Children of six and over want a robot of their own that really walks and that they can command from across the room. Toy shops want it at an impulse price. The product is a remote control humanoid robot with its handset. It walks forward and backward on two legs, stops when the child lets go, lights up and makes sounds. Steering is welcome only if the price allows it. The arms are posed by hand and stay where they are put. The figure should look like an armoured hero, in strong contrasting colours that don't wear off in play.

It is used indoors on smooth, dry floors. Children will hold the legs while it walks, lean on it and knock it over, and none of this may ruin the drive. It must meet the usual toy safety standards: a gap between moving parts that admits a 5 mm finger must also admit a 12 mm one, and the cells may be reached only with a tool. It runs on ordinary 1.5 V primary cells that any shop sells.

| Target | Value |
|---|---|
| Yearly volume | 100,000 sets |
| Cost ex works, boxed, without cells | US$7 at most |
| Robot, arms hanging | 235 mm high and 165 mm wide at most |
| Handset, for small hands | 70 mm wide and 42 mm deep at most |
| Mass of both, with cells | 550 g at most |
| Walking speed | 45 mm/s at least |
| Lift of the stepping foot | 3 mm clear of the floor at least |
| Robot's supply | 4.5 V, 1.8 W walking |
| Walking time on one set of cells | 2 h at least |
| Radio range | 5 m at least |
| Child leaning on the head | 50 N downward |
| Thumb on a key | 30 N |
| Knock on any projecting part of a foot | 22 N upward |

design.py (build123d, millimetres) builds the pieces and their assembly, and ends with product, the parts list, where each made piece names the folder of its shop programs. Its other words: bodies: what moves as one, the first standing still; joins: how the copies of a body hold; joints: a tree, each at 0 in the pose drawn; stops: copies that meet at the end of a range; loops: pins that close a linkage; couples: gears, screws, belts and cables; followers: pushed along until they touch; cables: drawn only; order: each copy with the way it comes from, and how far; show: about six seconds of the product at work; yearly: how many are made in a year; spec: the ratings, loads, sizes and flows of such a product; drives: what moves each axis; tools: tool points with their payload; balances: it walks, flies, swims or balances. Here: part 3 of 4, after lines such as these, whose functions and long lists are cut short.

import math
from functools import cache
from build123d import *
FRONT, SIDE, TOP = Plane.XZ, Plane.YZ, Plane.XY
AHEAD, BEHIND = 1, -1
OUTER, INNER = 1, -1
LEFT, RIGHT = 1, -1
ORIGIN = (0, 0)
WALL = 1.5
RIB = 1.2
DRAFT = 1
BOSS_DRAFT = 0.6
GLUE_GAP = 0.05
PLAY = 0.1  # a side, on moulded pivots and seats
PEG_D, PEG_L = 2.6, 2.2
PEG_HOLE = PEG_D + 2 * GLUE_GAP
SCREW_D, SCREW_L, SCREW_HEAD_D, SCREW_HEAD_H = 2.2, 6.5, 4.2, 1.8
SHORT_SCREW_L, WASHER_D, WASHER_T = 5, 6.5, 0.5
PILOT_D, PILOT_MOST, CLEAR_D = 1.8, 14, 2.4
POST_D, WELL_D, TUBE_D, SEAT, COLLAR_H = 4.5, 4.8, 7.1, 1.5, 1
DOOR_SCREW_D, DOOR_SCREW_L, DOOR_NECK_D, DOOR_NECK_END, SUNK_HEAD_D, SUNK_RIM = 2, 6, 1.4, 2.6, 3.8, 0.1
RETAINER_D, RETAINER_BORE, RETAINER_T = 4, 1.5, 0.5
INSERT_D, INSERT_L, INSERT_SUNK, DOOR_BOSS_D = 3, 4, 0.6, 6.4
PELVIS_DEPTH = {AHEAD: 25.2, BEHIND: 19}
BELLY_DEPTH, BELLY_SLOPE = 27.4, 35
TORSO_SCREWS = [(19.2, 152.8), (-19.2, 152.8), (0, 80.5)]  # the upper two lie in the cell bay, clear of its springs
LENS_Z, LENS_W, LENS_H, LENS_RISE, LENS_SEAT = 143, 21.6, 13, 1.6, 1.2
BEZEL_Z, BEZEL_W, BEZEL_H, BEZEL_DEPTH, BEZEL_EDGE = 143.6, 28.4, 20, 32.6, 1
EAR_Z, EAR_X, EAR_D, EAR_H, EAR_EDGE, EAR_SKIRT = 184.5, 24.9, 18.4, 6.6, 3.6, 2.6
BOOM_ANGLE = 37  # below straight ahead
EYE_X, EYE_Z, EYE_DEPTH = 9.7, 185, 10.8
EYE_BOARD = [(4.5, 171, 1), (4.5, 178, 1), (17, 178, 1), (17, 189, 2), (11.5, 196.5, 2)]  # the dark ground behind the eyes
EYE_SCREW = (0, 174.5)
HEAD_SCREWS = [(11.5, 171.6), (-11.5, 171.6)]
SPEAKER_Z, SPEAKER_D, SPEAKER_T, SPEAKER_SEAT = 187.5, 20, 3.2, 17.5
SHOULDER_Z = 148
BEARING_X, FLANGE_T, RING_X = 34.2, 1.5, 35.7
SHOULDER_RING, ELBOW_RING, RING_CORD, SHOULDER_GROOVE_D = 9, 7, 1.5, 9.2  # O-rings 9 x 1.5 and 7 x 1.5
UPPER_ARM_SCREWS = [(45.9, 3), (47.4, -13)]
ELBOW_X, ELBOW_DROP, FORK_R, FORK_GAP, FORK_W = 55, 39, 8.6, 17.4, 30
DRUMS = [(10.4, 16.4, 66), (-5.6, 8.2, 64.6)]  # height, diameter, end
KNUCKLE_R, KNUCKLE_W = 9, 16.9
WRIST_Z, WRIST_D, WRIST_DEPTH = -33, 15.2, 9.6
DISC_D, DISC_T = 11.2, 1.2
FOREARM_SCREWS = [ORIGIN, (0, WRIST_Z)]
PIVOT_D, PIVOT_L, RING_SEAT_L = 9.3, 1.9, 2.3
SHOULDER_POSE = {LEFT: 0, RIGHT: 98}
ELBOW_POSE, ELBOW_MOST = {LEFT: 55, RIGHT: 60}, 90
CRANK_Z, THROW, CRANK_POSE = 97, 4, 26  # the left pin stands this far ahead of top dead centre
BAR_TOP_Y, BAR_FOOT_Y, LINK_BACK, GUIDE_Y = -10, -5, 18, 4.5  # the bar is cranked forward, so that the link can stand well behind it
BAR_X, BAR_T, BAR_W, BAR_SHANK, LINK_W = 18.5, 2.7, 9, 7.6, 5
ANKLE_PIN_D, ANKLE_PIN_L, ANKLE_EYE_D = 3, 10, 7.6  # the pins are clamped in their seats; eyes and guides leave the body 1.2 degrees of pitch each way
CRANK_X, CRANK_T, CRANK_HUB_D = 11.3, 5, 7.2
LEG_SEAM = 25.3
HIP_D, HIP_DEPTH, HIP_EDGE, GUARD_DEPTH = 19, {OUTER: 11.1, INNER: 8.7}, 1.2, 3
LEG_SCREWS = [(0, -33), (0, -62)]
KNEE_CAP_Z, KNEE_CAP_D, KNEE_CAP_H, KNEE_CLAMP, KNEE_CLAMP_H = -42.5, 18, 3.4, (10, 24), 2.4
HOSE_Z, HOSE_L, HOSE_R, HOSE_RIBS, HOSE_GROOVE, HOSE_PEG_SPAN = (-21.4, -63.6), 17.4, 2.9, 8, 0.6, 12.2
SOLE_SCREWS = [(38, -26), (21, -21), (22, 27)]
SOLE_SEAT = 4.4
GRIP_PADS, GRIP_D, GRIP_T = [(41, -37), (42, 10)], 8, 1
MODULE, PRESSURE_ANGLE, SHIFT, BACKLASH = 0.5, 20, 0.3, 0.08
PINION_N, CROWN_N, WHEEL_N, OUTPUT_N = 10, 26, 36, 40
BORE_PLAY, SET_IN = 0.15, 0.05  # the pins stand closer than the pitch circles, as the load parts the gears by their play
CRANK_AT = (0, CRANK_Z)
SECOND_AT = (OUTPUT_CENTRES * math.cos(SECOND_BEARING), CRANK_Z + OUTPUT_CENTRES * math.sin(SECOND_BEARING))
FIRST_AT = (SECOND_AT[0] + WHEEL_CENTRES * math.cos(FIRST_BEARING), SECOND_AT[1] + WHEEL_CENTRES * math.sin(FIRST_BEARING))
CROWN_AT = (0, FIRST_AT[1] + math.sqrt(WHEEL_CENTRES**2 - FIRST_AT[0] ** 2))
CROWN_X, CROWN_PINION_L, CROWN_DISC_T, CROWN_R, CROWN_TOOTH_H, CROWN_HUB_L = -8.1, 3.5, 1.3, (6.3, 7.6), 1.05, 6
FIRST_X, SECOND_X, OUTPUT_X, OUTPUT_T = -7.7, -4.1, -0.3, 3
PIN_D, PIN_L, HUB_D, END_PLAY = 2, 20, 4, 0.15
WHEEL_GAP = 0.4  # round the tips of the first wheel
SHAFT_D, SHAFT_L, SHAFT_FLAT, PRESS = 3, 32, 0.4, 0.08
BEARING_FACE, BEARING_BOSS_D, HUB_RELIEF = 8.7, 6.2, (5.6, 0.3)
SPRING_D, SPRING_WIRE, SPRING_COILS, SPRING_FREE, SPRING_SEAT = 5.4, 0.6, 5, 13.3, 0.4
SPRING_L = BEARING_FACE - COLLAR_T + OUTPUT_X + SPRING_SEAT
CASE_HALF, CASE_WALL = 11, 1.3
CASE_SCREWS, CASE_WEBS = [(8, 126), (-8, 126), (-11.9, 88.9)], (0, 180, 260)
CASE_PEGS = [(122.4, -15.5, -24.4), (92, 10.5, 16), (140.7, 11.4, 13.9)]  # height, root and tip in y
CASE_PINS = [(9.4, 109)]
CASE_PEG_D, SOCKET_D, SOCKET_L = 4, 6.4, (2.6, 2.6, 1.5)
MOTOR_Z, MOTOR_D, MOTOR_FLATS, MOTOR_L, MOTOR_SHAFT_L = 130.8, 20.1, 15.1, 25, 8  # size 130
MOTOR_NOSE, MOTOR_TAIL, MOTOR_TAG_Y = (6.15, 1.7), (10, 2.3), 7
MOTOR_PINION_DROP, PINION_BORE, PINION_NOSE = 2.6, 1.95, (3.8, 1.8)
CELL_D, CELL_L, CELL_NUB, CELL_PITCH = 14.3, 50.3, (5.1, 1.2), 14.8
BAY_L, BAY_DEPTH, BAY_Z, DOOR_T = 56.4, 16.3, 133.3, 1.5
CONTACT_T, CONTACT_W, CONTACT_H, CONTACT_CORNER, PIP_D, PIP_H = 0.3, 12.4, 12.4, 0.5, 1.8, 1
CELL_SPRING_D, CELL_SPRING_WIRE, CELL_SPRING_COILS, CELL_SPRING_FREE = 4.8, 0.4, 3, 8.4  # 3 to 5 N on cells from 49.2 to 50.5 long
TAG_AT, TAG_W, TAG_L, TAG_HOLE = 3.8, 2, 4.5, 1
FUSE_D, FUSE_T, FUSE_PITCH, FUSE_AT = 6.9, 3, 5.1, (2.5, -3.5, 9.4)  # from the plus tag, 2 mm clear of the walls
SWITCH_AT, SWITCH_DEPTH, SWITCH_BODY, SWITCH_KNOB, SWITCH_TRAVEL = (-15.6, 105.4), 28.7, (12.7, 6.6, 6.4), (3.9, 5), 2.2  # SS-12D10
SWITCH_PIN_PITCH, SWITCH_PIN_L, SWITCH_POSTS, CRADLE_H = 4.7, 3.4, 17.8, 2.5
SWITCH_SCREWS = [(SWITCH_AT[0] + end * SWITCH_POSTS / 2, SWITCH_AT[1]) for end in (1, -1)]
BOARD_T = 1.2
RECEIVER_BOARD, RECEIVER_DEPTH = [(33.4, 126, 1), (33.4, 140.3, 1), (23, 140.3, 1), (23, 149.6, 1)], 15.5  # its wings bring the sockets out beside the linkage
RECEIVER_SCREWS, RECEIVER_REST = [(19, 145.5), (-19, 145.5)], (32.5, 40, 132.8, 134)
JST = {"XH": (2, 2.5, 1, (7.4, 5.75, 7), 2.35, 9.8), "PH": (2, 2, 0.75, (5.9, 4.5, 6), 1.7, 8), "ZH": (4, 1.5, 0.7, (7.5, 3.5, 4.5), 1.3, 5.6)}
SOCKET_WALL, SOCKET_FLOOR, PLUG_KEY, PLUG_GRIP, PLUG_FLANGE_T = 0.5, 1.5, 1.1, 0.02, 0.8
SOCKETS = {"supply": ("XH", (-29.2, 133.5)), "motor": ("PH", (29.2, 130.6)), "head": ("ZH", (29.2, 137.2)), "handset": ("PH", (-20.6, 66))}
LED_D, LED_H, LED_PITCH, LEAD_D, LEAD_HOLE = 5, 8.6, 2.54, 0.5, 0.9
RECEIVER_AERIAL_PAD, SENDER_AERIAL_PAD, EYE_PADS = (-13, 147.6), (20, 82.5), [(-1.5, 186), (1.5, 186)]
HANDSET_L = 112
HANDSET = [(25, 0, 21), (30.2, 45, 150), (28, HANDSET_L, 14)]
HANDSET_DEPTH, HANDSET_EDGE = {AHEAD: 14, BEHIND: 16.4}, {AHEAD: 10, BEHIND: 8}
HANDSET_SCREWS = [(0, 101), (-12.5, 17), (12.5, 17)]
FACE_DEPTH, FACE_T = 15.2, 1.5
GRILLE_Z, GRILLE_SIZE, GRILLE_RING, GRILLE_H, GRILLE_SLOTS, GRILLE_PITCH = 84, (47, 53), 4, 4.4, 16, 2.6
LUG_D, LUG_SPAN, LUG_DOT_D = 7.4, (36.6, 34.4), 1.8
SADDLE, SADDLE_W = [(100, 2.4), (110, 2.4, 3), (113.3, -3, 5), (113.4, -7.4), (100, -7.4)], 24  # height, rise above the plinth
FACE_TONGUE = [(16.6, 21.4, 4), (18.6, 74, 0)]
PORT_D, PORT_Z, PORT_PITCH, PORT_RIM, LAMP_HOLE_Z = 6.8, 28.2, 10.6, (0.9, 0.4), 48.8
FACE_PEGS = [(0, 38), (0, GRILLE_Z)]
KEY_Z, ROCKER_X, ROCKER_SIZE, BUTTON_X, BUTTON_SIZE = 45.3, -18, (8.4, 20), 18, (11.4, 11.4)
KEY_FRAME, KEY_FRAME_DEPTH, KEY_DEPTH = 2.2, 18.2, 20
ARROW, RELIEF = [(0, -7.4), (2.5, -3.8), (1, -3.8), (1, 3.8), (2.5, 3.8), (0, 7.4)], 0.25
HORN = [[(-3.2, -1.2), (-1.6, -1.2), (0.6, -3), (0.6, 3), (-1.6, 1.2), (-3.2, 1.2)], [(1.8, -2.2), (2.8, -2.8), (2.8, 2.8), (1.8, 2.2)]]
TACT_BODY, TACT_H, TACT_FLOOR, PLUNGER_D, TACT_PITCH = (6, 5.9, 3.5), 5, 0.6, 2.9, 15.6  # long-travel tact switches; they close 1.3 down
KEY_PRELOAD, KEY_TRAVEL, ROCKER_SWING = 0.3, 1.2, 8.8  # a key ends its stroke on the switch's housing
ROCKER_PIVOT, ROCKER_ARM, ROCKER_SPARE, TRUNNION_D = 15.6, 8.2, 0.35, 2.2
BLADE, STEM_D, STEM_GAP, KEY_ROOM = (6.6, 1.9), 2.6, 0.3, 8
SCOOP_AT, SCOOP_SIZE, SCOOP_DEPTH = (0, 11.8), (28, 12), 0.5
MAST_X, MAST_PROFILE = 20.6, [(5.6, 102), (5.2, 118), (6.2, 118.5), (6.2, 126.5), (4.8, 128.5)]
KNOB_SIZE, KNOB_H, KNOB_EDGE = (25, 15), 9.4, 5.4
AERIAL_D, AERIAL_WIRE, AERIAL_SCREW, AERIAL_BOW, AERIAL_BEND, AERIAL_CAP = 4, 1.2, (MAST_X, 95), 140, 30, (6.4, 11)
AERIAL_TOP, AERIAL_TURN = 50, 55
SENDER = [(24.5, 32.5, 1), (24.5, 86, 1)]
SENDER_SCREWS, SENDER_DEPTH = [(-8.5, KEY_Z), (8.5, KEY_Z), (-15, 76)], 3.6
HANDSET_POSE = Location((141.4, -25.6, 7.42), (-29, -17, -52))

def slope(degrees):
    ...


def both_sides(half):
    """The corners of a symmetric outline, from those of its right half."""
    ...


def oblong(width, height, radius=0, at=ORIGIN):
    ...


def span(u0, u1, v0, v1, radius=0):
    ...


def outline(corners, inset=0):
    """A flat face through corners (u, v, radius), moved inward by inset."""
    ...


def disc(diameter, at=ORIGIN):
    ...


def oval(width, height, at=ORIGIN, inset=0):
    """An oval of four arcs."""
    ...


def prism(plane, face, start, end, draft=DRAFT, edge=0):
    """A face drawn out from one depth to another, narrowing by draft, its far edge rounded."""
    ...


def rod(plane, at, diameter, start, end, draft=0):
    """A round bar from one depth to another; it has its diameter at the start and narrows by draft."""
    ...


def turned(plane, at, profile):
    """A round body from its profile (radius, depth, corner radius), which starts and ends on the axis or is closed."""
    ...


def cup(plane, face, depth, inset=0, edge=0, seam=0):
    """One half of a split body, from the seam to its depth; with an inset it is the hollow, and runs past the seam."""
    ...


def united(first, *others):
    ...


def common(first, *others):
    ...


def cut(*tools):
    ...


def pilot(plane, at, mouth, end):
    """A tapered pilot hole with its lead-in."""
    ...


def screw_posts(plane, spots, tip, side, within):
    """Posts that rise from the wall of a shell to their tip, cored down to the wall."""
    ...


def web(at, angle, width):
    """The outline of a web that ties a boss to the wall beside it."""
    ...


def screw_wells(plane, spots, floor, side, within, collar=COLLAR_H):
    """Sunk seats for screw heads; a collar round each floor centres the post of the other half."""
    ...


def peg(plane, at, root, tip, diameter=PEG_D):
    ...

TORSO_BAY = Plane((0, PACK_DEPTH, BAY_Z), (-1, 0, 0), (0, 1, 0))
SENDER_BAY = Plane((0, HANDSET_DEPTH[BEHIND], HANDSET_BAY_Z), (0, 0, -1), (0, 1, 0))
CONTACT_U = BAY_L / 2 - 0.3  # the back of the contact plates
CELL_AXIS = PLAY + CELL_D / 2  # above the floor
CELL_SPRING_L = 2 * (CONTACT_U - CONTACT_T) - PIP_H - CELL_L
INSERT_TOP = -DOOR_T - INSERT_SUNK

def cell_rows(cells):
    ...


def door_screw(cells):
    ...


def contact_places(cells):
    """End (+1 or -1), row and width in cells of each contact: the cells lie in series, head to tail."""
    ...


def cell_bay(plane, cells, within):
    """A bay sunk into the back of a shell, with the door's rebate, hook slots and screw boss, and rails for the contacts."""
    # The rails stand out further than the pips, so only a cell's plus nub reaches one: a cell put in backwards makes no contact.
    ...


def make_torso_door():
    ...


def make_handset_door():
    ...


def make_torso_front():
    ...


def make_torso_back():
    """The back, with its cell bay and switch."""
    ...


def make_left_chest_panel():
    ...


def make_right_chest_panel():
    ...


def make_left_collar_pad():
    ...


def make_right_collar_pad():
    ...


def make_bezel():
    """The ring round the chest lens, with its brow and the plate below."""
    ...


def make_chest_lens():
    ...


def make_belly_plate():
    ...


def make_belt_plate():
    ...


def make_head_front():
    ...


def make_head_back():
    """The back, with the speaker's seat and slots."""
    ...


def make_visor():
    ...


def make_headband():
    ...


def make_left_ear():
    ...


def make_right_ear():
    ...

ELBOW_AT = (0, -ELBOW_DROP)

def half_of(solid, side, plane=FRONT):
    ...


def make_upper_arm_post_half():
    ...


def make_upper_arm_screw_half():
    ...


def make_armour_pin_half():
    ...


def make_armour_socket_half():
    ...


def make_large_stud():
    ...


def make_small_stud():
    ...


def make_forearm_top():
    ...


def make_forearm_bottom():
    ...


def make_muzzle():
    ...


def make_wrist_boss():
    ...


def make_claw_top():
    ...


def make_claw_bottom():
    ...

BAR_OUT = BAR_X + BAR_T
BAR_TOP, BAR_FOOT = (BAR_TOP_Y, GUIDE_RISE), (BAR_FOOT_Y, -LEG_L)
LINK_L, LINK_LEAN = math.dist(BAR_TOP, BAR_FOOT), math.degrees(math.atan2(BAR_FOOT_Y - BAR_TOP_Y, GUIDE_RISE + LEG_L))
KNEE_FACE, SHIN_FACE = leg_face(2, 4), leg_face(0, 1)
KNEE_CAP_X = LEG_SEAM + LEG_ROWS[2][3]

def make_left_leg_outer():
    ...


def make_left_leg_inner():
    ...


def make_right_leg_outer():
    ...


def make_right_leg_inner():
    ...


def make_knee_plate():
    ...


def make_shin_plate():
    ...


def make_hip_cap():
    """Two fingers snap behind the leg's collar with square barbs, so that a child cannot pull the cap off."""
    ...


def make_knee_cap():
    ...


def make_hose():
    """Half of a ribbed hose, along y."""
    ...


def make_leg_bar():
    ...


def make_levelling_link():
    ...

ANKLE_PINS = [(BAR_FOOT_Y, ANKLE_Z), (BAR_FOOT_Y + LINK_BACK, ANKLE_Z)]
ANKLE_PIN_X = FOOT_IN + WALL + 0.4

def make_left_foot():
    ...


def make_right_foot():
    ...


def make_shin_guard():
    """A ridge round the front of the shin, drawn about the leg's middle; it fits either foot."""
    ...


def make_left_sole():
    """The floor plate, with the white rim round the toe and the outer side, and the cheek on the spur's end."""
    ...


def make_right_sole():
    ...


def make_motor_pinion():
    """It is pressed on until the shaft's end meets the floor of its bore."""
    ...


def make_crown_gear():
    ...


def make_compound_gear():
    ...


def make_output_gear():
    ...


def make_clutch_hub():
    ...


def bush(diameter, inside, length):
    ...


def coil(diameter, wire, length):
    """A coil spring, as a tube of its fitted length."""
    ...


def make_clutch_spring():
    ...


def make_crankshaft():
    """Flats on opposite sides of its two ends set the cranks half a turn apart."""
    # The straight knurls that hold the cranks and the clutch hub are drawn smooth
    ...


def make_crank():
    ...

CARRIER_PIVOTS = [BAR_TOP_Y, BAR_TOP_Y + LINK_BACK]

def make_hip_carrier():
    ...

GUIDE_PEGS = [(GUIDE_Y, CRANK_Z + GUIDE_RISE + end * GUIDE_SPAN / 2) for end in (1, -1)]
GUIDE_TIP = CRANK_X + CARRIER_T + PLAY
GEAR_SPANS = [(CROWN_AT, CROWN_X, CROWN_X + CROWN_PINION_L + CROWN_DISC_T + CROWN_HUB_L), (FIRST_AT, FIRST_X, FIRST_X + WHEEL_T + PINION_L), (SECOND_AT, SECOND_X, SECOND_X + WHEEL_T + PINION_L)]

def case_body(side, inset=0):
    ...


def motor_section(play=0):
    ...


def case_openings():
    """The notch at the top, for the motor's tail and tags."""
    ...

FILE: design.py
def case_shell(side):
    within, wall = case_body(side, CASE_WALL / 2), side * (CASE_HALF - CASE_WALL / 2)
    add(case_body(side))
    add([half_of(peg(FRONT, (0, z), -root, -tip, CASE_PEG_D), side, SIDE) for z, root, tip in CASE_PEGS])
    cut(case_body(side, CASE_WALL))
    for z in (MOTOR_Z - PLAY - RIB / 2, MOTOR_Z + 4.5, MOTOR_Z + MOTOR_L - 4.5):
        add(common(prism(SIDE, outline(span(-20, 20, z - RIB / 2 - 0.1, z + RIB / 2 + 0.1)), wall, 0, BOSS_DRAFT), within))
    cut(prism(TOP, motor_section(GLUE_GAP), MOTOR_Z, MOTOR_Z + MOTOR_L, 0), rod(TOP, ORIGIN, MOTOR_NOSE[0] + PLAY, MOTOR_Z - 3, MOTOR_Z + 1), *case_openings())
    add([common(rod(SIDE, at, POST_D - 0.4, 0, wall + side, -BOSS_DRAFT), within) for at in CASE_PINS])
    for at, low, high in GEAR_SPANS:
        tip = (high if side > 0 else low) + side * END_PLAY
        add(rod(SIDE, at, HUB_D - 0.1, tip, wall, -BOSS_DRAFT))
        floor = side * (PIN_L / 2 + GLUE_GAP)
        r = PIN_D / 2 + abs(floor - tip) * slope(BOSS_DRAFT)
        cut(turned(SIDE, at, [(0, tip), (r + 0.15, tip), (r, tip + side * 0.2), (PIN_D / 2, floor), (0, floor)]))
    add(rod(SIDE, CRANK_AT, BEARING_BOSS_D, side * (BEARING_FACE + END_PLAY), wall))
    cut(rod(SIDE, CRANK_AT, SHAFT_D + BORE_PLAY, 0, side * 15))
    add([peg(SIDE, at, side * (BEARING_FACE - 0.4), side * GUIDE_TIP, POST_D) for at in GUIDE_PEGS])
    cut(*[pilot(SIDE, at, side * GUIDE_TIP, side * (BEARING_FACE - 0.7)) for at in GUIDE_PEGS])
    return within


@cache
def make_gearbox_base():
    with BuildPart() as case:
        within = case_shell(RIGHT)
        add([common(prism(SIDE, web(at, angle, POST_D - 1.4), RIGHT * 0.4, RIGHT * CASE_HALF, -BOSS_DRAFT), within) for at, angle in zip(CASE_SCREWS, CASE_WEBS)])
        screw_posts(SIDE, CASE_SCREWS, 0, RIGHT, within)
        wheel = MODULE * (WHEEL_N + 2 * (1 - SHIFT)) + 2 * WHEEL_GAP
        cut(common(rod(SIDE, FIRST_AT, wheel, FIRST_X - 1, 0, -BOSS_DRAFT), rod(SIDE, SECOND_AT, 2 * HUB_D, -CASE_HALF, 0)))
        cut(*[rod(SIDE, at, 2 + 1.5 * PLAY, 1, -PEG_L - 0.6) for at in CASE_PINS])
    return case.part


@cache
def make_gearbox_lid():
    with BuildPart() as case:
        screw_wells(SIDE, CASE_SCREWS, 0, LEFT, case_shell(LEFT), collar=0)
        add([peg(SIDE, at, 1, -PEG_L, 2) for at in CASE_PINS])
    return case.part


# ---------------------------------------------------------------- contacts and boards


def contact_outline(cells):
    half = (CONTACT_W + (cells - 1) * CELL_PITCH) / 2
    tag = [(0, -TAG_AT + TAG_W / 2, 0.3), (-TAG_L, -TAG_AT + TAG_W / 2, 0.8), (-TAG_L, -TAG_AT - TAG_W / 2, 0.8), (0, -TAG_AT - TAG_W / 2, 0.3)]
    return [(0, -half, CONTACT_CORNER), (CONTACT_H, -half, CONTACT_CORNER), (CONTACT_H, half, CONTACT_CORNER), (0, half, CONTACT_CORNER), *tag * (cells == 1)]


TAG_HOLE_AT = (TAG_W / 2 - TAG_L, -TAG_AT)


def contact(cells):
    """A plate with a pip for each cell, which meets its plus pole or centres the spring at its minus; x runs up from the bay's floor."""
    with BuildPart() as plate:
        extrude(outline(contact_outline(cells)), CONTACT_T, dir=(0, 0, 1))
        for level, mode in ((CONTACT_T, Mode.ADD), (0, Mode.SUBTRACT)):
            with Locations(*[(CELL_AXIS, y, level) for y in cell_rows(cells)]):
                Cone(PIP_D / 2 + PIP_H, PIP_D / 2, PIP_H, align=(Align.CENTER, Align.CENTER, Align.MIN), mode=mode)
        if cells == 1:
            cut(rod(TOP, TAG_HOLE_AT, TAG_HOLE, -1, 1))
    return plate.part


@cache
def make_end_contact():
    return contact(1)


@cache
def make_bridge_contact():
    return contact(2)


@cache
def make_cell_spring():
    return coil(CELL_SPRING_D, CELL_SPRING_WIRE, CELL_SPRING_L)


def lamp_leads(at):
    return [(at[0] + end * LED_PITCH / 2, at[1]) for end in (-1, 1)]


def pin_row(series):
    ways, pitch, *_ = JST[series]
    return [(k - (ways - 1) / 2) * pitch for k in range(ways)]


def socket_pins(name):
    """The holes of a socket that stands on the back of its board, from pin 1 on."""
    series, (x, z) = SOCKETS[name]
    return [(x - offset, z) for offset in pin_row(series)]


CHEST_LAMP = (0, LENS_Z)
EYES = [(hand * EYE_X, EYE_Z) for hand in (LEFT, RIGHT)]
TACTS = [(ROCKER_X, KEY_Z + TACT_PITCH / 2), (ROCKER_X, KEY_Z - TACT_PITCH / 2), (BUTTON_X, KEY_Z)]


def bare_board(corners, screws, leads, sockets=()):
    with BuildPart() as board:
        extrude(outline(corners), BOARD_T, dir=(0, 0, 1))
        with Locations(*screws):
            Hole(CLEAR_D / 2)
        with Locations(*leads):
            Hole(LEAD_HOLE / 2)
        for name in sockets:
            with Locations(*socket_pins(name)):
                Hole(JST[SOCKETS[name][0]][2] / 2)
    return board.part


@cache
def make_receiver_board():
    return bare_board(both_sides(RECEIVER_BOARD), RECEIVER_SCREWS, [*lamp_leads(CHEST_LAMP), RECEIVER_AERIAL_PAD], ("supply", "motor", "head"))


@cache
def make_eye_board():
    return bare_board(both_sides(EYE_BOARD), [EYE_SCREW], [lead for eye in EYES for lead in lamp_leads(eye)] + EYE_PADS)


@cache
def make_sender_board():
    return bare_board(both_sides(SENDER), SENDER_SCREWS, [SENDER_AERIAL_PAD], ("handset",))


# ---------------------------------------------------------------- handset

KEYS = [(ROCKER_X, ROCKER_SIZE), (BUTTON_X, BUTTON_SIZE)]
SENDER_FRONT = SENDER_DEPTH + BOARD_T
BLADE_TIP = SENDER_FRONT + TACT_H - KEY_PRELOAD


def face_outlines(inset=0):
    return [oval(*GRILLE_SIZE, (0, GRILLE_Z), inset), outline(both_sides(FACE_TONGUE), inset)]


def key_outline(x, size, inset=0):
    return outline(oblong(*size, 1.4, (x, KEY_Z)), inset)


@cache
def handset_body(side, inset=0):
    """The pillow-shaped case; the front has a plinth for the grille plate and frames round the keys."""
    case = cup(FRONT, outline(both_sides(HANDSET), inset), side * HANDSET_DEPTH[side], inset, HANDSET_EDGE[side])
    if side == BEHIND:
        return case
    plinth = [prism(FRONT, face, 2 + inset, FACE_DEPTH - inset) for face in face_outlines(inset + 0.5)]
    frames = [prism(FRONT, key_outline(x, size, inset - KEY_FRAME - 0.2), 3 + inset, FACE_DEPTH - inset if inset else KEY_FRAME_DEPTH, edge=0.7 * (not inset)) for x, size in KEYS]
    return united(case, *plinth, *frames)


@cache
def handset_openings():
    """Notches in the seam: the mast's hollow, the aerial's hole and the knob's peg hole."""
    base, top = MAST_PROFILE[0][1], MAST_PROFILE[-1][1]
    mast = turned(TOP, (MAST_X, 0), [(0, base - 3), (MAST_PROFILE[1][0] - WALL, base - 3), (MAST_PROFILE[1][0] - WALL, top - WALL - 0.1), (AERIAL_D / 2 + GLUE_GAP, top - WALL), (AERIAL_D / 2 + GLUE_GAP, top + 2), (0, top + 2)])
    return [mast, rod(TOP, ORIGIN, PEG_HOLE, HANDSET_L - 4, HANDSET_L + 2)]


def handset_shell(side):
    mast = turned(TOP, (MAST_X, 0), [(0, MAST_PROFILE[0][1]), *MAST_PROFILE, (0, MAST_PROFILE[-1][1] + 0.2)])
    add([handset_body(side), half_of(mast, side)])
    cut(handset_body(side, WALL))
    cut(*handset_openings())
    return handset_body(side, WALL / 2)


@cache
def make_handset_front():
    with BuildPart() as shell:
        within = handset_shell(AHEAD)
        cut(prism(FRONT, outline(oblong(*SCOOP_SIZE, 2, SCOOP_AT)), HANDSET_DEPTH[AHEAD] + 1, HANDSET_DEPTH[AHEAD] - 4, 10) - handset_body(AHEAD, SCOOP_DEPTH))
        holes = [(ROCKER_X, (ROCKER_SIZE[0], ROCKER_SIZE[1] + 2 * ROCKER_SPARE)), (BUTTON_X, BUTTON_SIZE)]
        cut(*[prism(FRONT, key_outline(x, size, -2.5 * PLAY), KEY_DEPTH, KEY_ROOM, -BOSS_DRAFT) for x, size in holes])
        reach = ROCKER_SIZE[0] / 2 + 1.3
        cut(prism(SIDE, outline([(-KEY_ROOM, KEY_Z - TRUNNION_D / 2 - 2 * PLAY), (-KEY_ROOM, KEY_Z + TRUNNION_D / 2 + 2 * PLAY), (-ROCKER_PIVOT - TRUNNION_D / 2 - PLAY, KEY_Z + TRUNNION_D / 2 + PLAY / 2, TRUNNION_D / 2), (-ROCKER_PIVOT - TRUNNION_D / 2 - PLAY, KEY_Z - TRUNNION_D / 2 - PLAY / 2, TRUNNION_D / 2)]), ROCKER_X - reach, ROCKER_X + reach, 0))
        screw_posts(FRONT, HANDSET_SCREWS, 0, AHEAD, within)
        screw_posts(FRONT, SENDER_SCREWS, SENDER_FRONT, AHEAD, within)
        add(common(prism(FRONT, web(AERIAL_SCREW, 90, RIB - 0.2), AERIAL_D / 2 + 1, 20, -BOSS_DRAFT), within))
        screw_posts(FRONT, [AERIAL_SCREW], AERIAL_WIRE / 2, AHEAD, within)
        cut(*[rod(FRONT, at, PEG_HOLE, 12, 20) for at in [*FACE_PEGS, (0, LAMP_HOLE_Z)]])
    return shell.part


@cache
def make_handset_back():
    """The back, with its cell bay."""
    with BuildPart() as shell:
        within = handset_shell(BEHIND)
        cell_bay(SENDER_BAY, 2, within)
        screw_wells(FRONT, HANDSET_SCREWS, 0, BEHIND, within)
    return shell.part


def under_plate(inset):
    """The handset's front, as it lies behind the grille plate."""
    return handset_body(AHEAD, inset).moved(FRONT.offset(FACE_DEPTH).location.inverse())

@cache
def make_grille_plate():
    centre, floor = (0, GRILLE_Z), GRILLE_H - 1.6
    with BuildPart() as plate:
        extrude(face_outlines()[1], FACE_T, dir=(0, 0, 1))
        fillet(plate.edges().group_by(Axis.Z)[-1], 0.6)
        add(prism(TOP, face_outlines()[0], 0, GRILLE_H, 4, 1.2))
        plan = prism(TOP, outline(span(-SADDLE_W / 2, SADDLE_W / 2, GRILLE_Z + GRILLE_SIZE[1] / 2 - 2 * GRILLE_RING, 120)), SADDLE[-1][1], GRILLE_H)
        add(common(prism(SIDE, outline(SADDLE), -SADDLE_W, SADDLE_W, 0), plan) - under_plate(-GLUE_GAP))
        add([prism(TOP, disc(PORT_D + 2 * PORT_RIM[0], (k * PORT_PITCH, PORT_Z)), 1, FACE_T + PORT_RIM[1], 5, 0.3) for k in (-1, 0, 1)])
        cut(prism(TOP, face_outlines(GRILLE_RING - 0.4)[0], GRILLE_H, floor, 12))
        for *at, _ in oblong(*LUG_SPAN, at=centre):
            add(prism(TOP, disc(LUG_D, at), 0, GRILLE_H + 0.3, 2, 0.8))
            cut(rod(TOP, at, LUG_D / 2, GRILLE_H + 1, GRILLE_H - 0.8, 10), rod(TOP, at, LUG_D / 2, -1, GRILLE_H - 2.2, DRAFT))
            add(prism(TOP, disc(LUG_DOT_D, at), GRILLE_H - 0.8, GRILLE_H, 5, 0.5))
        rows = [GRILLE_Z + (k - (GRILLE_SLOTS - 1) / 2) * GRILLE_PITCH for k in range(GRILLE_SLOTS)]
        field = face_outlines(GRILLE_RING + 0.9)[0]
        cut(*[prism(TOP, (field & outline(oblong(GRILLE_SIZE[0], GRILLE_PITCH / 2, at=(0, z)))).face(), GRILLE_H, RIB, 0) for z in rows])
        cut(*[prism(TOP, key_outline(x, size, -KEY_FRAME - 0.2), -1, 5, 0) for x, size in KEYS])
        cut(*[rod(TOP, (k * PORT_PITCH, PORT_Z), PORT_D, -1, 5) for k in (-1, 0, 1)], rod(TOP, (0, LAMP_HOLE_Z), PEG_D, -1, 5))
        add([peg(TOP, at, 0, -PEG_L) for at in FACE_PEGS])
    return plate.part


@cache
def make_top_knob():
    with BuildPart() as knob:
        add(prism(TOP, oval(*KNOB_SIZE), 0, KNOB_H, 4, KNOB_EDGE))
        cut(prism(TOP, oval(*KNOB_SIZE, inset=WALL), 0, KNOB_H - WALL, 4, KNOB_EDGE - WALL))
        add(rod(TOP, ORIGIN, PEG_D, -PEG_L, KNOB_H - 1, -0.01))
    return knob.part


def key_cap(size, rim, height):
    add(prism(TOP, outline(oblong(*size, 1.4)), rim, height, 2, 0.9))
    cut(prism(TOP, outline(oblong(*size, 1.4), RIB), rim, height - WALL, 2))


def blade(y, root, tip):
    """A stem wider than the switch's plunger, so that the housing stops it."""
    return prism(TOP, outline(oblong(*BLADE, 0.9, (0, y))), root, tip, BOSS_DRAFT, 0.7)


@cache
def make_rocker():
    """Drawn about its pivot. The middle stem meets the board before both switches can close at once."""
    top, board = KEY_DEPTH - ROCKER_PIVOT, SENDER_FRONT - ROCKER_PIVOT
    with BuildPart() as rocker:
        key_cap(ROCKER_SIZE, -TRUNNION_D / 2 - 0.3, top)
        add(prism(TOP, outline(both_sides(ARROW)), top, top + RELIEF, 0))
        add([peg(SIDE, ORIGIN, end * (ROCKER_SIZE[0] / 2 - 0.6), end * (ROCKER_SIZE[0] / 2 + 1.1), TRUNNION_D) for end in (1, -1)])
        add([blade(end * ROCKER_ARM, top - 1, BLADE_TIP - ROCKER_PIVOT) for end in (1, -1)])
        add(prism(TOP, disc(STEM_D), top - 1, board + STEM_GAP, BOSS_DRAFT, 0.8))
    return rocker.part


@cache
def make_button():
    """Drawn from the face of its flange."""
    level = FACE_DEPTH - WALL
    with BuildPart() as button:
        add(prism(TOP, outline(oblong(*BUTTON_SIZE, 1.4), -0.7), 0, -RIB, 0))
        key_cap(BUTTON_SIZE, -RIB, KEY_DEPTH - level)
        add([prism(TOP, outline(sign), KEY_DEPTH - level, KEY_DEPTH - level + RELIEF, 0) for sign in HORN])
        add(blade(0, KEY_DEPTH - level - 1, BLADE_TIP - level))
    return button.part


# ---------------------------------------------------------------- bought parts


def tapping_screw(length, washer=0):
    """ST2.2 pan head; some have a washer formed under the head."""
    r, head = SCREW_D / 2, SCREW_HEAD_D / 2
    flange = [(WASHER_D / 2, 0), (WASHER_D / 2, washer), (head, washer)] if washer else [(head, 0)]
    with BuildPart() as screw:
        with BuildSketch(Plane.XZ):
            Polygon((0, -length), (0.2, -length), (r, 1.76 - length), (r, 0), *flange, (head, 1.06), (1.4, SCREW_HEAD_H), (0, SCREW_HEAD_H), align=None)
        revolve()
        with BuildSketch(Plane.XY.offset(SCREW_HEAD_H)):
            Rectangle(2.1, 0.5)
            Rectangle(0.5, 2.1)
        extrude(amount=-0.9, mode=Mode.SUBTRACT)
    return screw.part


def make_door_screw():
    """M2 countersunk head, necked for its retaining washer; its face is at z = 0."""
    r, neck, head = DOOR_SCREW_D / 2, DOOR_NECK_D / 2, SUNK_HEAD_D / 2
    with BuildPart() as screw:
        with BuildSketch(Plane.XZ):
            Polygon((0, -DOOR_SCREW_L), (r - 0.2, -DOOR_SCREW_L), (r, 0.2 - DOOR_SCREW_L), (r, -DOOR_NECK_END), (neck, -DOOR_NECK_END), (neck, neck - head - SUNK_RIM), (head, -SUNK_RIM), (head, 0), (0, 0), align=None)
        revolve()
        with BuildSketch():
            Rectangle(1.8, 0.5)
            Rectangle(0.5, 1.8)
        extrude(amount=-0.8, mode=Mode.SUBTRACT)
    return screw.part


def dowel(diameter, length):
    with BuildPart() as pin:
        Cylinder(diameter / 2, length, align=(Align.CENTER, Align.CENTER, Align.MIN))
        chamfer(pin.edges().filter_by(GeomType.CIRCLE), diameter / 10)
    return pin.part


def o_ring(diameter):
    with BuildPart() as ring:
        Torus((diameter + RING_CORD) / 2, RING_CORD / 2)
    return ring.part


def make_cell():
    with BuildPart() as cell:
        Cylinder(CELL_D / 2, CELL_L - CELL_NUB[1], align=(Align.CENTER, Align.CENTER, Align.MIN))
        chamfer(cell.edges().filter_by(GeomType.CIRCLE), 0.4)
        Cylinder(CELL_NUB[0] / 2, CELL_L, align=(Align.CENTER, Align.CENTER, Align.MIN))
    return cell.part


def make_lamp():
    with BuildPart() as lamp:
        Cylinder(LED_D / 2, LED_H, align=(Align.CENTER, Align.CENTER, Align.MIN))
        fillet(lamp.edges().sort_by(Axis.Z)[-1], LED_D / 2 - PLAY)
        Cylinder(LED_D / 2 + 0.4, 1, align=(Align.CENTER, Align.CENTER, Align.MIN))
        add([rod(TOP, at, LEAD_D, 0, -BOARD_T - 1) for at in lamp_leads(ORIGIN)])
    return lamp.part


def make_motor():
    """The can, with the shaft's end toward +z."""
    with BuildPart() as can:
        extrude(motor_section(), -MOTOR_L, dir=(0, 0, 1))
        add([rod(TOP, ORIGIN, MOTOR_NOSE[0], 0, MOTOR_NOSE[1]), rod(TOP, ORIGIN, MOTOR_TAIL[0], -MOTOR_L, -MOTOR_L - MOTOR_TAIL[1])])
        with Locations((0, 0, -MOTOR_L - 1.2)), GridLocations(0, 2 * MOTOR_TAG_Y, 1, 2):
            Box(0.3, 1.6, 2.4)
        cut(rod(TOP, ORIGIN, PIN_D + PLAY / 2, -MOTOR_L, 5))
    return can.part


def make_motor_shaft():
    # The knurl under the pinion is drawn smooth
    with BuildPart() as shaft:
        add(peg(TOP, ORIGIN, PLAY - MOTOR_L, MOTOR_SHAFT_L, PIN_D))
    return shaft.part


def make_switch():
    """The body, whose face is at z = 0."""
    length, width, height = SWITCH_BODY
    with BuildPart() as body:
        Box(length, width, height, align=(Align.CENTER, Align.CENTER, Align.MAX))
        with GridLocations(SWITCH_PIN_PITCH, 0, 3, 1):
            Box(0.8, 1.3, height + SWITCH_PIN_L, align=(Align.CENTER, Align.CENTER, Align.MAX))
        Box(SWITCH_KNOB[0] + SWITCH_TRAVEL, SWITCH_KNOB[0] + PLAY, 1, align=(Align.CENTER, Align.CENTER, Align.MAX), mode=Mode.SUBTRACT)
        with Locations((0, 0, -1)):
            Box(SWITCH_KNOB[0] + SWITCH_TRAVEL + 3, SWITCH_KNOB[0] + PLAY, 1.6, align=(Align.CENTER, Align.CENTER, Align.MAX), mode=Mode.SUBTRACT)
    return body.part


def make_switch_slider():
    with BuildPart() as slider:
        with Locations((0, 0, -1.05)):
            Box(SWITCH_KNOB[0], SWITCH_KNOB[0], SWITCH_KNOB[1] + 1, align=(Align.CENTER, Align.CENTER, Align.MIN))
            Box(SWITCH_KNOB[0] + 2.8, SWITCH_KNOB[0], 1.5, align=(Align.CENTER, Align.CENTER, Align.MAX))
    return slider.part


def fuse_leads():
    """One lead is cranked on to the tag, at the origin; the other is clipped short for the wire."""
    x, y, z = FUSE_AT
    near, far, knee = y + FUSE_PITCH / 2, y - FUSE_PITCH / 2, z - FUSE_D / 2 - 0.6
    return [[(x, near, z), (x, near, knee), (0, 0, knee - 2), (0, 0, -0.9)], [(x, far, z), (x, far, knee), (x, far - 2, knee - 0.5)]]


def make_fuse():
    with BuildPart() as fuse:
        add(rod(SIDE, FUSE_AT[1:], FUSE_D, FUSE_AT[0] - FUSE_T / 2, FUSE_AT[0] + FUSE_T / 2))
        fillet(fuse.edges().filter_by(GeomType.CIRCLE), FUSE_T / 3)
        for lead in fuse_leads():
            with BuildLine() as path:
                FilletPolyline(*lead, radius=0.8)
            with BuildSketch(Plane(lead[0], z_dir=(0, 0, -1))):
                Circle(LEAD_D / 2)
            sweep(path=path.line)
    return fuse.part


def make_speaker():
    with BuildPart() as speaker:
        Cylinder(SPEAKER_D / 2, SPEAKER_T - 1, align=(Align.CENTER, Align.CENTER, Align.MAX))
        Cylinder(SPEAKER_D / 4, SPEAKER_T, align=(Align.CENTER, Align.CENTER, Align.MAX))
    return speaker.part


def shroud(series, inset=0):
    """The outline of a socket, about its row of pins."""
    _, _, _, (length, width, _), row, _ = JST[series]
    return outline(span(-length / 2, length / 2, row - width, row), inset)


def make_socket(series):
    """Its mouth is toward +z; the slot in one wall takes the plug's key."""
    _, _, _, (_, _, height), row, _ = JST[series]
    with BuildPart() as socket:
        extrude(shroud(series), height, dir=(0, 0, 1))
        cut(prism(TOP, shroud(series, SOCKET_WALL), SOCKET_FLOOR, height, 0), prism(TOP, outline(oblong(PLUG_KEY + PLAY, 2, at=(0, row))), SOCKET_FLOOR + 1, height, 0))
        add([rod(TOP, (x, 0), LEAD_D, 0, -BOARD_T - 1) for x in pin_row(series)])
    return socket.part


def make_plug(series):
    """Drawn as it sits in the socket."""
    *_, row, top = JST[series]
    with BuildPart() as plug:
        add(prism(TOP, shroud(series, SOCKET_WALL - PLUG_GRIP), SOCKET_FLOOR, top, 0))
        add(prism(TOP, outline(span(-PLUG_KEY / 2, PLUG_KEY / 2, 0, row - PLAY)), SOCKET_FLOOR + 1.2, top, 0))
        add(prism(TOP, shroud(series, PLAY / 2), top - PLUG_FLANGE_T, top, 0))
    return plug.part


def make_tact_switch():
    """The housing, with its two solder feet."""
    with BuildPart() as housing:
        Box(*TACT_BODY, align=(Align.CENTER, Align.CENTER, Align.MIN))
        Box(TACT_BODY[0] + 2.2, 1.2, 0.3, align=(Align.CENTER, Align.CENTER, Align.MIN))
        cut(rod(TOP, ORIGIN, PLUNGER_D + PLAY, 1, TACT_H), rod(TOP, ORIGIN, PLUNGER_D + 1 + PLAY, TACT_FLOOR, TACT_BODY[2] - TACT_FLOOR))
    return housing.part


def make_tact_plunger():
    """Drawn as the key holds it, a little way in."""
    foot = TACT_FLOOR + KEY_TRAVEL
    with BuildPart() as plunger:
        add([peg(TOP, ORIGIN, foot, TACT_H - KEY_PRELOAD, PLUNGER_D), rod(TOP, ORIGIN, PLUNGER_D + 1, foot, TACT_BODY[2] - TACT_FLOOR - KEY_PRELOAD)])
    return plunger.part


def make_grip_pad():
    with BuildPart() as pad:
        Cone(GRIP_D / 2 - 0.6, GRIP_D / 2, GRIP_T, align=(Align.CENTER, Align.CENTER, Align.MAX))
    return pad.part


def make_aerial():
    """A sleeved whip with an eyelet and a cap; y runs up the handset."""
    free = MAST_PROFILE[-1][1] + 1 - AERIAL_SCREW[1]
    with BuildPart() as whip:
        with BuildLine() as path:
            straight = Line((0, 10), (0, free))
            bow = JernArc(straight @ 1, straight % 1, AERIAL_BOW, AERIAL_BEND)
            top = Line(bow @ 1, bow @ 1 + (bow % 1) * AERIAL_TOP)
        with BuildSketch(Plane(straight @ 0, z_dir=straight % 0)):
            Circle(AERIAL_D / 2)
        sweep(path=path.line)
        add(turned(Plane(top @ 1, z_dir=top % 1), ORIGIN, [(0, 3), (AERIAL_CAP[0] / 2, 3, 2), (AERIAL_CAP[0] / 2, 3 - AERIAL_CAP[1], 0.8), (0, 3 - AERIAL_CAP[1])]))
    with BuildPart() as aerial:
        add(whip.part, rotation=(0, AERIAL_TURN, 0))
        add([rod(FRONT, ORIGIN, AERIAL_WIRE, -2, -11), rod(TOP, ORIGIN, POST_D + 1, -AERIAL_WIRE / 2, AERIAL_WIRE / 2)])
        Hole(CLEAR_D / 2)
    return aerial.part


# ---------------------------------------------------------------- places


def on(plane, at=ORIGIN, depth=0, side=1, turn=0):
    """A place on a sketch plane, its z along the plane's depth or, for side -1, against it."""
    return plane.location * Location((*at, depth), (0, 0, turn)) * Location((0, 0, 0), (0, 0 if side > 0 else 180, 0))


def pitched(y, z, angle, x=0):
    return Location((x, y, z), (angle, 0, 0))


def spot(place, *point):
    return [round(value, 3) for value in (place * Location(point or (0, 0, 0))).position]


def way(place, *direction):
    return [round(value, 4) for value in (place * Location(direction)).position - place.position]


def meshed(driver_at, driver_turn, at, teeth):
    """The turn that puts a wheel's gap on its pinion's tooth."""
    line = math.degrees(math.atan2(at[1] - driver_at[1], at[0] - driver_at[0]))
    return line + 180 + 180 / teeth - (driver_turn - line) * PINION_N / teeth


CROWN_TURN = 90 + 180 / CROWN_N
FIRST_TURN = meshed(CROWN_AT, CROWN_TURN, FIRST_AT, WHEEL_N)
SECOND_TURN = meshed(FIRST_AT, FIRST_TURN, SECOND_AT, WHEEL_N)
OUTPUT_TURN = meshed(SECOND_AT, SECOND_TURN, CRANK_AT, OUTPUT_N)
MOTOR = on(TOP, ORIGIN, MOTOR_Z, -1)

HANDS = (LEFT, RIGHT)
HIP_AT, CARRIER_Z, LEG, LINK, FOOT, ARM, FOREARM = {}, {}, {}, {}, {}, {}, {}
for hand in HANDS:
    pin_y, pin_z = -hand * THROW * math.sin(math.radians(CRANK_POSE)), CRANK_Z + hand * THROW * math.cos(math.radians(CRANK_POSE))
    rock = math.degrees(math.atan2(*BAR_TOP) - math.asin((BAR_TOP_Y - pin_y) / math.hypot(*BAR_TOP)))
    HIP_AT[hand], LEG[hand] = (pin_y, pin_z), pitched(pin_y, pin_z, rock)
    CARRIER_Z[hand] = (LEG[hand] * Location((0, *BAR_TOP))).position.Z
    LINK[hand] = pitched(CARRIER_PIVOTS[1], CARRIER_Z[hand], rock + LINK_LEAN)
    FOOT[hand] = Location((LEG[hand] * Location((0, *BAR_FOOT))).position - Vector(0, *ANKLE_PINS[0]))
    ARM[hand] = pitched(0, SHOULDER_Z, -SHOULDER_POSE[hand]) * Location((0, 0, 0), (0, 0, 0 if hand == LEFT else 180))
    FOREARM[hand] = pitched(0, SHOULDER_Z, -SHOULDER_POSE[hand]) * pitched(0, -ELBOW_DROP, -ELBOW_POSE[hand], hand * ELBOW_X)

RECEIVER, EYE_PLATE = on(FRONT, ORIGIN, RECEIVER_DEPTH), on(FRONT, ORIGIN, EYE_DEPTH - BOARD_T)
SOCKET_PLACES = {name: HANDSET_POSE * on(FRONT, at, SENDER_DEPTH, BEHIND) if name == "handset" else on(FRONT, at, RECEIVER_DEPTH, BEHIND) for name, (_, at) in SOCKETS.items()}
SWITCH = on(FRONT, SWITCH_AT, -SWITCH_DEPTH, -1)
BAYS = [(TORSO_BAY.location, 3), (HANDSET_POSE * SENDER_BAY.location, 2)]
EARS = {hand: on(SIDE, (0, EAR_Z), hand * EAR_X, turn=180 + BOOM_ANGLE) * Location((0, 0, 0), (0 if hand == LEFT else 180, 0, 0)) for hand in HANDS}


def contacts(width):
    return [bay * Plane((end * CONTACT_U, row, -BAY_DEPTH), (0, 0, 1), (-end, 0, 0)).location for bay, cells in BAYS for end, row, wide in contact_places(cells) if wide == width]


def cells():
    """The place of each cell's spring, on the plate at its minus end."""
    return [bay * Plane(((-1) ** k * (CONTACT_U - CONTACT_T), row, CELL_AXIS - BAY_DEPTH), (0, 0, 1), (-((-1) ** k), 0, 0)).location for bay, count in BAYS for k, row in enumerate(cell_rows(count))]


def tag(number):
    """The hole in an end contact's solder tag."""
    return spot(contacts(1)[number - 1], *TAG_HOLE_AT, CONTACT_T / 2)


FUSE = Location(Vector(tag(1)) + Vector((CONTACT_T + LEAD_D) / 2, 0, 0))


def leg_trim(face, hand):
    return LEG[hand] * Location((0 if hand == LEFT else -2 * LEG_SEAM, 0, 0)) * face.location


if __name__ == "__main__":
    screw, washer_screw, lamp = tapping_screw(SCREW_L), tapping_screw(SHORT_SCREW_L, WASHER_T), make_lamp()
    gear_pin, ankle_pin = dowel(PIN_D, PIN_L), dowel(ANKLE_PIN_D, ANKLE_PIN_L)
    shoulder_ring, elbow_ring, cell, grip_pad = o_ring(SHOULDER_RING), o_ring(ELBOW_RING), make_cell(), make_grip_pad()
    retainer, insert = bush(RETAINER_D, RETAINER_BORE, RETAINER_T), bush(INSERT_D, DOOR_SCREW_D, -INSERT_L)
    socket, plug, tact, plunger, sunk_screw, upright = make_socket("PH"), make_plug("PH"), make_tact_switch(), make_tact_plunger(), make_door_screw(), Location()
    assembly = Compound(children=[
        upright * make_torso_front(),  # Torso front-1
        upright * make_torso_back(),  # Torso back-1
        *[on(FRONT, at, -SEAT, BEHIND) * screw for at in TORSO_SCREWS],  # Torso screw
        upright * make_left_chest_panel(),  # Left chest panel-1
        upright * make_right_chest_panel(),  # Right chest panel-1
        upright * make_left_collar_pad(),  # Left collar pad-1
        upright * make_right_collar_pad(),  # Right collar pad-1
        upright * make_bezel(),  # Bezel-1
        on(FRONT, (0, LENS_Z), BEZEL_DEPTH - LENS_RISE) * make_chest_lens(),  # Chest lens-1
        on(FRONT, depth=BELLY_DEPTH) * make_belly_plate(),  # Belly plate-1
        on(FRONT, depth=PELVIS_DEPTH[AHEAD]) * make_belt_plate(),  # Belt plate-1
        BAYS[0][0] * make_torso_door(),  # Torso door-1
        *[bay * Location(door_screw(count)) * sunk_screw for bay, count in BAYS],  # Door screw
        *[bay * Location((*door_screw(count), INSERT_TOP)) * retainer for bay, count in BAYS],  # Retaining washer
        *[bay * Location((*door_screw(count), INSERT_TOP)) * insert for bay, count in BAYS],  # Door insert
        *[place * make_end_contact() for place in contacts(1)],  # End contact
        *[place * make_bridge_contact() for place in contacts(2)],  # Bridge contact
        *[place * make_cell_spring() for place in cells()],  # Cell spring
        *[place * on(TOP, depth=CELL_SPRING_L) * cell for place in cells()],  # Cell
        SWITCH * make_switch(),  # Switch-1
        SWITCH * Location((SWITCH_TRAVEL / 2, 0, 0)) * make_switch_slider(),  # Switch slider-1
        *[on(FRONT, at, SWITCH_BODY[2] - SWITCH_DEPTH) * washer_screw for at in SWITCH_SCREWS],  # Switch screw
        FUSE * make_fuse(),  # Fuse-1
        RECEIVER * make_receiver_board(),  # Receiver board-1
        *[RECEIVER * on(TOP, at, 0, -1) * screw for at in RECEIVER_SCREWS],  # Receiver screw
        RECEIVER * Location((*CHEST_LAMP, BOARD_T)) * lamp,  # Chest lamp-1
        *[SOCKET_PLACES[name] * socket for name in ("motor", "handset")],  # Socket
        *[SOCKET_PLACES[name] * plug for name in ("motor", "handset")],  # Plug
        SOCKET_PLACES["supply"] * make_socket("XH"),  # Supply socket-1
        SOCKET_PLACES["supply"] * make_plug("XH"),  # Supply plug-1
        SOCKET_PLACES["head"] * make_socket("ZH"),  # Head socket-1
        SOCKET_PLACES["head"] * make_plug("ZH"),  # Head plug-1
        upright * make_head_front(),  # Head front-1
        upright * make_head_back(),  # Head back-1
        *[on(FRONT, at, -SEAT, BEHIND) * screw for at in HEAD_SCREWS],  # Head screw
        upright * make_visor(),  # Visor-1
        upright * make_headband(),  # Headband-1
        EARS[LEFT] * make_left_ear(),  # Left ear-1
        EARS[RIGHT] * make_right_ear(),  # Right ear-1
        EYE_PLATE * make_eye_board(),  # Eye board-1
        EYE_PLATE * on(TOP, EYE_SCREW, 0, -1) * screw,  # Eye board screw-1
        *[EYE_PLATE * Location((*at, BOARD_T)) * lamp for at in EYES],  # Eye lamp
        on(FRONT, (0, SPEAKER_Z), -SPEAKER_SEAT, BEHIND) * make_speaker(),  # Speaker-1
        *[ARM[hand] * make_upper_arm_post_half() for hand in HANDS],  # Upper arm post half
        *[ARM[hand] * make_upper_arm_screw_half() for hand in HANDS],  # Upper arm screw half
        *[ARM[hand] * on(FRONT, at, -SEAT, BEHIND) * screw for hand in HANDS for at in UPPER_ARM_SCREWS],  # Upper arm screw
        *[ARM[hand] * on(SIDE, depth=RING_X) * shoulder_ring for hand in HANDS],  # Shoulder ring
        *[ARM[hand] * make_armour_pin_half() for hand in HANDS],  # Armour pin half
        *[ARM[hand] * make_armour_socket_half() for hand in HANDS],  # Armour socket half
        *[ARM[hand] * on(SIDE, at, x) * make_large_stud() for hand in HANDS for at, x in (((0, DRUMS[0][0]), DRUMS[0][2]), (ELBOW_AT, ELBOW_X + FORK_W / 2))],  # Large stud
        *[ARM[hand] * on(SIDE, (0, DRUMS[1][0]), DRUMS[1][2]) * make_small_stud() for hand in HANDS],  # Small stud
        *[FOREARM[hand] * make_forearm_top() for hand in HANDS],  # Forearm top
        *[FOREARM[hand] * make_forearm_bottom() for hand in HANDS],  # Forearm bottom
        *[FOREARM[hand] * on(FRONT, at, -SEAT, BEHIND) * screw for hand in HANDS for at in FOREARM_SCREWS],  # Forearm screw
        *[FOREARM[hand] * on(SIDE, depth=end * (KNUCKLE_W / 2 + PIVOT_L + RING_CORD / 2 + PLAY)) * elbow_ring for hand in HANDS for end in (1, -1)],  # Elbow ring
        *[FOREARM[hand] * on(FRONT, (0, WRIST_Z), DISC_T - WRIST_DEPTH, BEHIND) * make_muzzle() for hand in HANDS],  # Muzzle
        *[FOREARM[hand] * on(FRONT, (0, WRIST_Z), WRIST_DEPTH) * make_wrist_boss() for hand in HANDS],  # Wrist boss
        FOREARM[LEFT] * make_claw_top(),  # Claw top-1
        FOREARM[LEFT] * make_claw_bottom(),  # Claw bottom-1
        upright * make_gearbox_base(),  # Gearbox base-1
        upright * make_gearbox_lid(),  # Gearbox lid-1
        *[on(SIDE, at, SEAT) * screw for at in CASE_SCREWS],  # Gearbox screw
        MOTOR * make_motor(),  # Motor-1
        MOTOR * make_motor_shaft(),  # Motor shaft-1
        MOTOR * Location((0, 0, MOTOR_PINION_DROP)) * make_motor_pinion(),  # Motor pinion-1
        on(SIDE, CROWN_AT, CROWN_X, turn=CROWN_TURN) * make_crown_gear(),  # Crown gear-1
        on(SIDE, FIRST_AT, FIRST_X, turn=FIRST_TURN) * make_compound_gear(),  # Compound gear-1
        on(SIDE, SECOND_AT, SECOND_X, turn=SECOND_TURN) * make_compound_gear(),  # Compound gear-2
        *[on(SIDE, at, -PIN_L / 2) * gear_pin for at, *_ in GEAR_SPANS],  # Gear pin
        on(SIDE, CRANK_AT, turn=CRANK_POSE) * make_crankshaft(),  # Crankshaft-1
        on(SIDE, CRANK_AT, OUTPUT_X, turn=OUTPUT_TURN) * make_output_gear(),  # Output gear-1
        on(SIDE, CRANK_AT, OUTPUT_X + OUTPUT_T, turn=OUTPUT_TURN) * make_clutch_hub(),  # Clutch hub-1
        on(SIDE, CRANK_AT, OUTPUT_X + SPRING_SEAT - SPRING_L) * make_clutch_spring(),  # Clutch spring-1
        *[on(SIDE, CRANK_AT, hand * CRANK_X, hand, CRANK_POSE + 90 - 90 * hand) * make_crank() for hand in HANDS],  # Crank
        *[on(SIDE, HIP_AT[hand], hand * (BAR_OUT + PLAY), hand) * washer_screw for hand in HANDS],  # Crank screw
        *[on(SIDE, (GUIDE_Y, CARRIER_Z[hand]), hand * (CRANK_X - PLAY), hand, 90 - 90 * hand) * make_hip_carrier() for hand in HANDS],  # Hip carrier
        *[on(SIDE, at, hand * GUIDE_TIP, hand) * washer_screw for hand in HANDS for at in GUIDE_PEGS],  # Guide screw
        *[on(SIDE, (y, CARRIER_Z[hand]), hand * (BAR_OUT + PLAY), hand) * washer_screw for hand in HANDS for y in CARRIER_PIVOTS],  # Carrier screw
        *[LEG[hand] * on(SIDE, ORIGIN, min(hand * BAR_X, hand * BAR_OUT)) * make_leg_bar() for hand in HANDS],  # Leg bar
        *[LINK[hand] * on(SIDE, ORIGIN, hand * BAR_X, hand) * make_levelling_link() for hand in HANDS],  # Levelling link
        LEG[LEFT] * make_left_leg_outer(),  # Left leg outer-1
        LEG[LEFT] * make_left_leg_inner(),  # Left leg inner-1
        LEG[RIGHT] * make_right_leg_outer(),  # Right leg outer-1
        LEG[RIGHT] * make_right_leg_inner(),  # Right leg inner-1
        *[LEG[hand] * on(SIDE, at, hand * (BAR_X - SEAT), -hand) * screw for hand in HANDS for at in LEG_SCREWS],  # Leg screw
        *[leg_trim(KNEE_FACE, hand) * make_knee_plate() for hand in HANDS],  # Knee plate
        *[leg_trim(SHIN_FACE, hand) * make_shin_plate() for hand in HANDS],  # Shin plate
        *[LEG[hand] * on(SIDE, ORIGIN, hand * (LEG_SEAM + HIP_DEPTH[OUTER]), hand) * make_hip_cap() for hand in HANDS],  # Hip cap
        *[LEG[hand] * on(SIDE, (0, KNEE_CAP_Z), hand * KNEE_CAP_X, hand) * make_knee_cap() for hand in HANDS],  # Knee cap
        *[LEG[hand] * on(SIDE, (0, z), hand * KNEE_CAP_X, hand) * make_hose() for hand in HANDS for z in HOSE_Z],  # Hose
        FOOT[LEFT] * make_left_foot(),  # Left foot-1
        FOOT[RIGHT] * make_right_foot(),  # Right foot-1
        FOOT[LEFT] * make_left_sole(),  # Left sole-1
        FOOT[RIGHT] * make_right_sole(),  # Right sole-1
        *[FOOT[hand] * Location((hand * LEG_SEAM, 0, 0)) * make_shin_guard() for hand in HANDS],  # Shin guard
        *[FOOT[hand] * on(SIDE, at, hand * ANKLE_PIN_X, hand) * ankle_pin for hand in HANDS for at in ANKLE_PINS],  # Ankle pin
        *[FOOT[hand] * on(TOP, (hand * x, y), SOLE_SEAT - SEAT, -1) * screw for hand in HANDS for x, y in SOLE_SCREWS],  # Sole screw
        *[FOOT[hand] * Location((hand * x, y, GRIP_T)) * grip_pad for hand in HANDS for x, y in GRIP_PADS],  # Grip pad
        HANDSET_POSE * make_handset_front(),  # Handset front-1
        HANDSET_POSE * make_handset_back(),  # Handset back-1
        *[HANDSET_POSE * on(FRONT, at, -SEAT, BEHIND) * screw for at in HANDSET_SCREWS],  # Handset screw
        BAYS[1][0] * make_handset_door(),  # Handset door-1
        HANDSET_POSE * on(FRONT, depth=FACE_DEPTH) * make_grille_plate(),  # Grille plate-1
        HANDSET_POSE * on(TOP, depth=HANDSET_L) * make_top_knob(),  # Top knob-1
        HANDSET_POSE * on(FRONT, (ROCKER_X, KEY_Z), ROCKER_PIVOT) * make_rocker(),  # Rocker-1
        HANDSET_POSE * on(FRONT, (BUTTON_X, KEY_Z), FACE_DEPTH - WALL) * make_button(),  # Button-1
        HANDSET_POSE * on(FRONT, depth=SENDER_DEPTH) * make_sender_board(),  # Sender board-1
        *[HANDSET_POSE * on(FRONT, at, SENDER_DEPTH, BEHIND) * screw for at in SENDER_SCREWS],  # Sender screw
        *[HANDSET_POSE * on(FRONT, at, SENDER_FRONT) * tact for at in TACTS],  # Key switch
        *[HANDSET_POSE * on(FRONT, at, SENDER_FRONT) * plunger for at in TACTS],  # Key plunger
        HANDSET_POSE * on(FRONT, AERIAL_SCREW) * make_aerial(),  # Aerial-1
        HANDSET_POSE * on(FRONT, AERIAL_SCREW, -AERIAL_WIRE / 2, BEHIND) * screw,  # Aerial screw-1
    ])

# ---------------------------------------------------------------- product

BLUE, WHITE, BLACK, SILVER, NATURAL = "#0a46d2 plastic", "#f2f2f4 plastic", "#141416 plastic", "#c4c4c0 plastic", "#ecebe2 plastic"
TINTED = "#101ca0 clear"


def made(material, finish, *names):
    return {name: {"folder": name.lower().replace(" ", "_"), "material": material, "finish": finish} for name in names}


def bought(what, *names, **facts):
    return {name: {"bought": what, **facts} for name in names}


def copies(name, *numbers):
    return [f"{name}-{number}" for number in numbers]


def one(*names):
    return [f"{name}-1" for name in names]


def put(names, source=None, travel=40):
    step = {"put": [names] if isinstance(names, str) else names}
    return step if source is None else {**step, "from": list(source), "travel": travel}


def group(name, *steps):
    return {"group": name, "steps": list(steps)}


def hinge(name, base, body, at, axis=(1, 0, 0), **facts):
    return {"name": name, "type": "hinge", "on": base, "moves": body, "at": list(at), "axis": list(axis), **facts}


PIECES = {
    **made("ABS", BLUE, "Torso front", "Torso back", "Torso door", "Head front", "Head back", "Upper arm post half", "Upper arm screw half", "Forearm top", "Forearm bottom",
           "Left leg outer", "Left leg inner", "Right leg outer", "Right leg inner", "Left foot", "Right foot", "Shin guard", "Handset front", "Handset back", "Handset door"),
    **made("ABS", WHITE, "Left chest panel", "Right chest panel", "Left collar pad", "Right collar pad", "Bezel", "Belly plate", "Belt plate", "Headband", "Left ear", "Right ear",
           "Armour pin half", "Armour socket half", "Knee plate", "Shin plate", "Hip cap", "Knee cap", "Left sole", "Right sole", "Grille plate", "Top knob", "Rocker", "Button"),
    **made("ABS", BLACK, "Large stud", "Small stud", "Muzzle", "Hose", "Gearbox base", "Gearbox lid"),
    **made("ABS", SILVER, "Claw top", "Claw bottom", "Wrist boss"),
    **made("PC", TINTED, "Visor", "Chest lens"),
    **made("acetal (POM)", NATURAL, "Motor pinion", "Crown gear", "Compound gear", "Output gear", "Clutch hub", "Crank", "Hip carrier"),
    **made("PA6-GF30", BLUE, "Leg bar", "Levelling link"),
    **made("cold-heading steel C10C", "zinc steel", "Crankshaft"),
    **made("spring steel", "steel", "Clutch spring"),
    **made("spring steel", "nickel", "Cell spring"),
    **made("steel DC01", "nickel", "End contact", "Bridge contact"),
    **made("FR4", "#08147a plastic", "Receiver board", "Eye board"),
    **made("FR4", "green", "Sender board"),
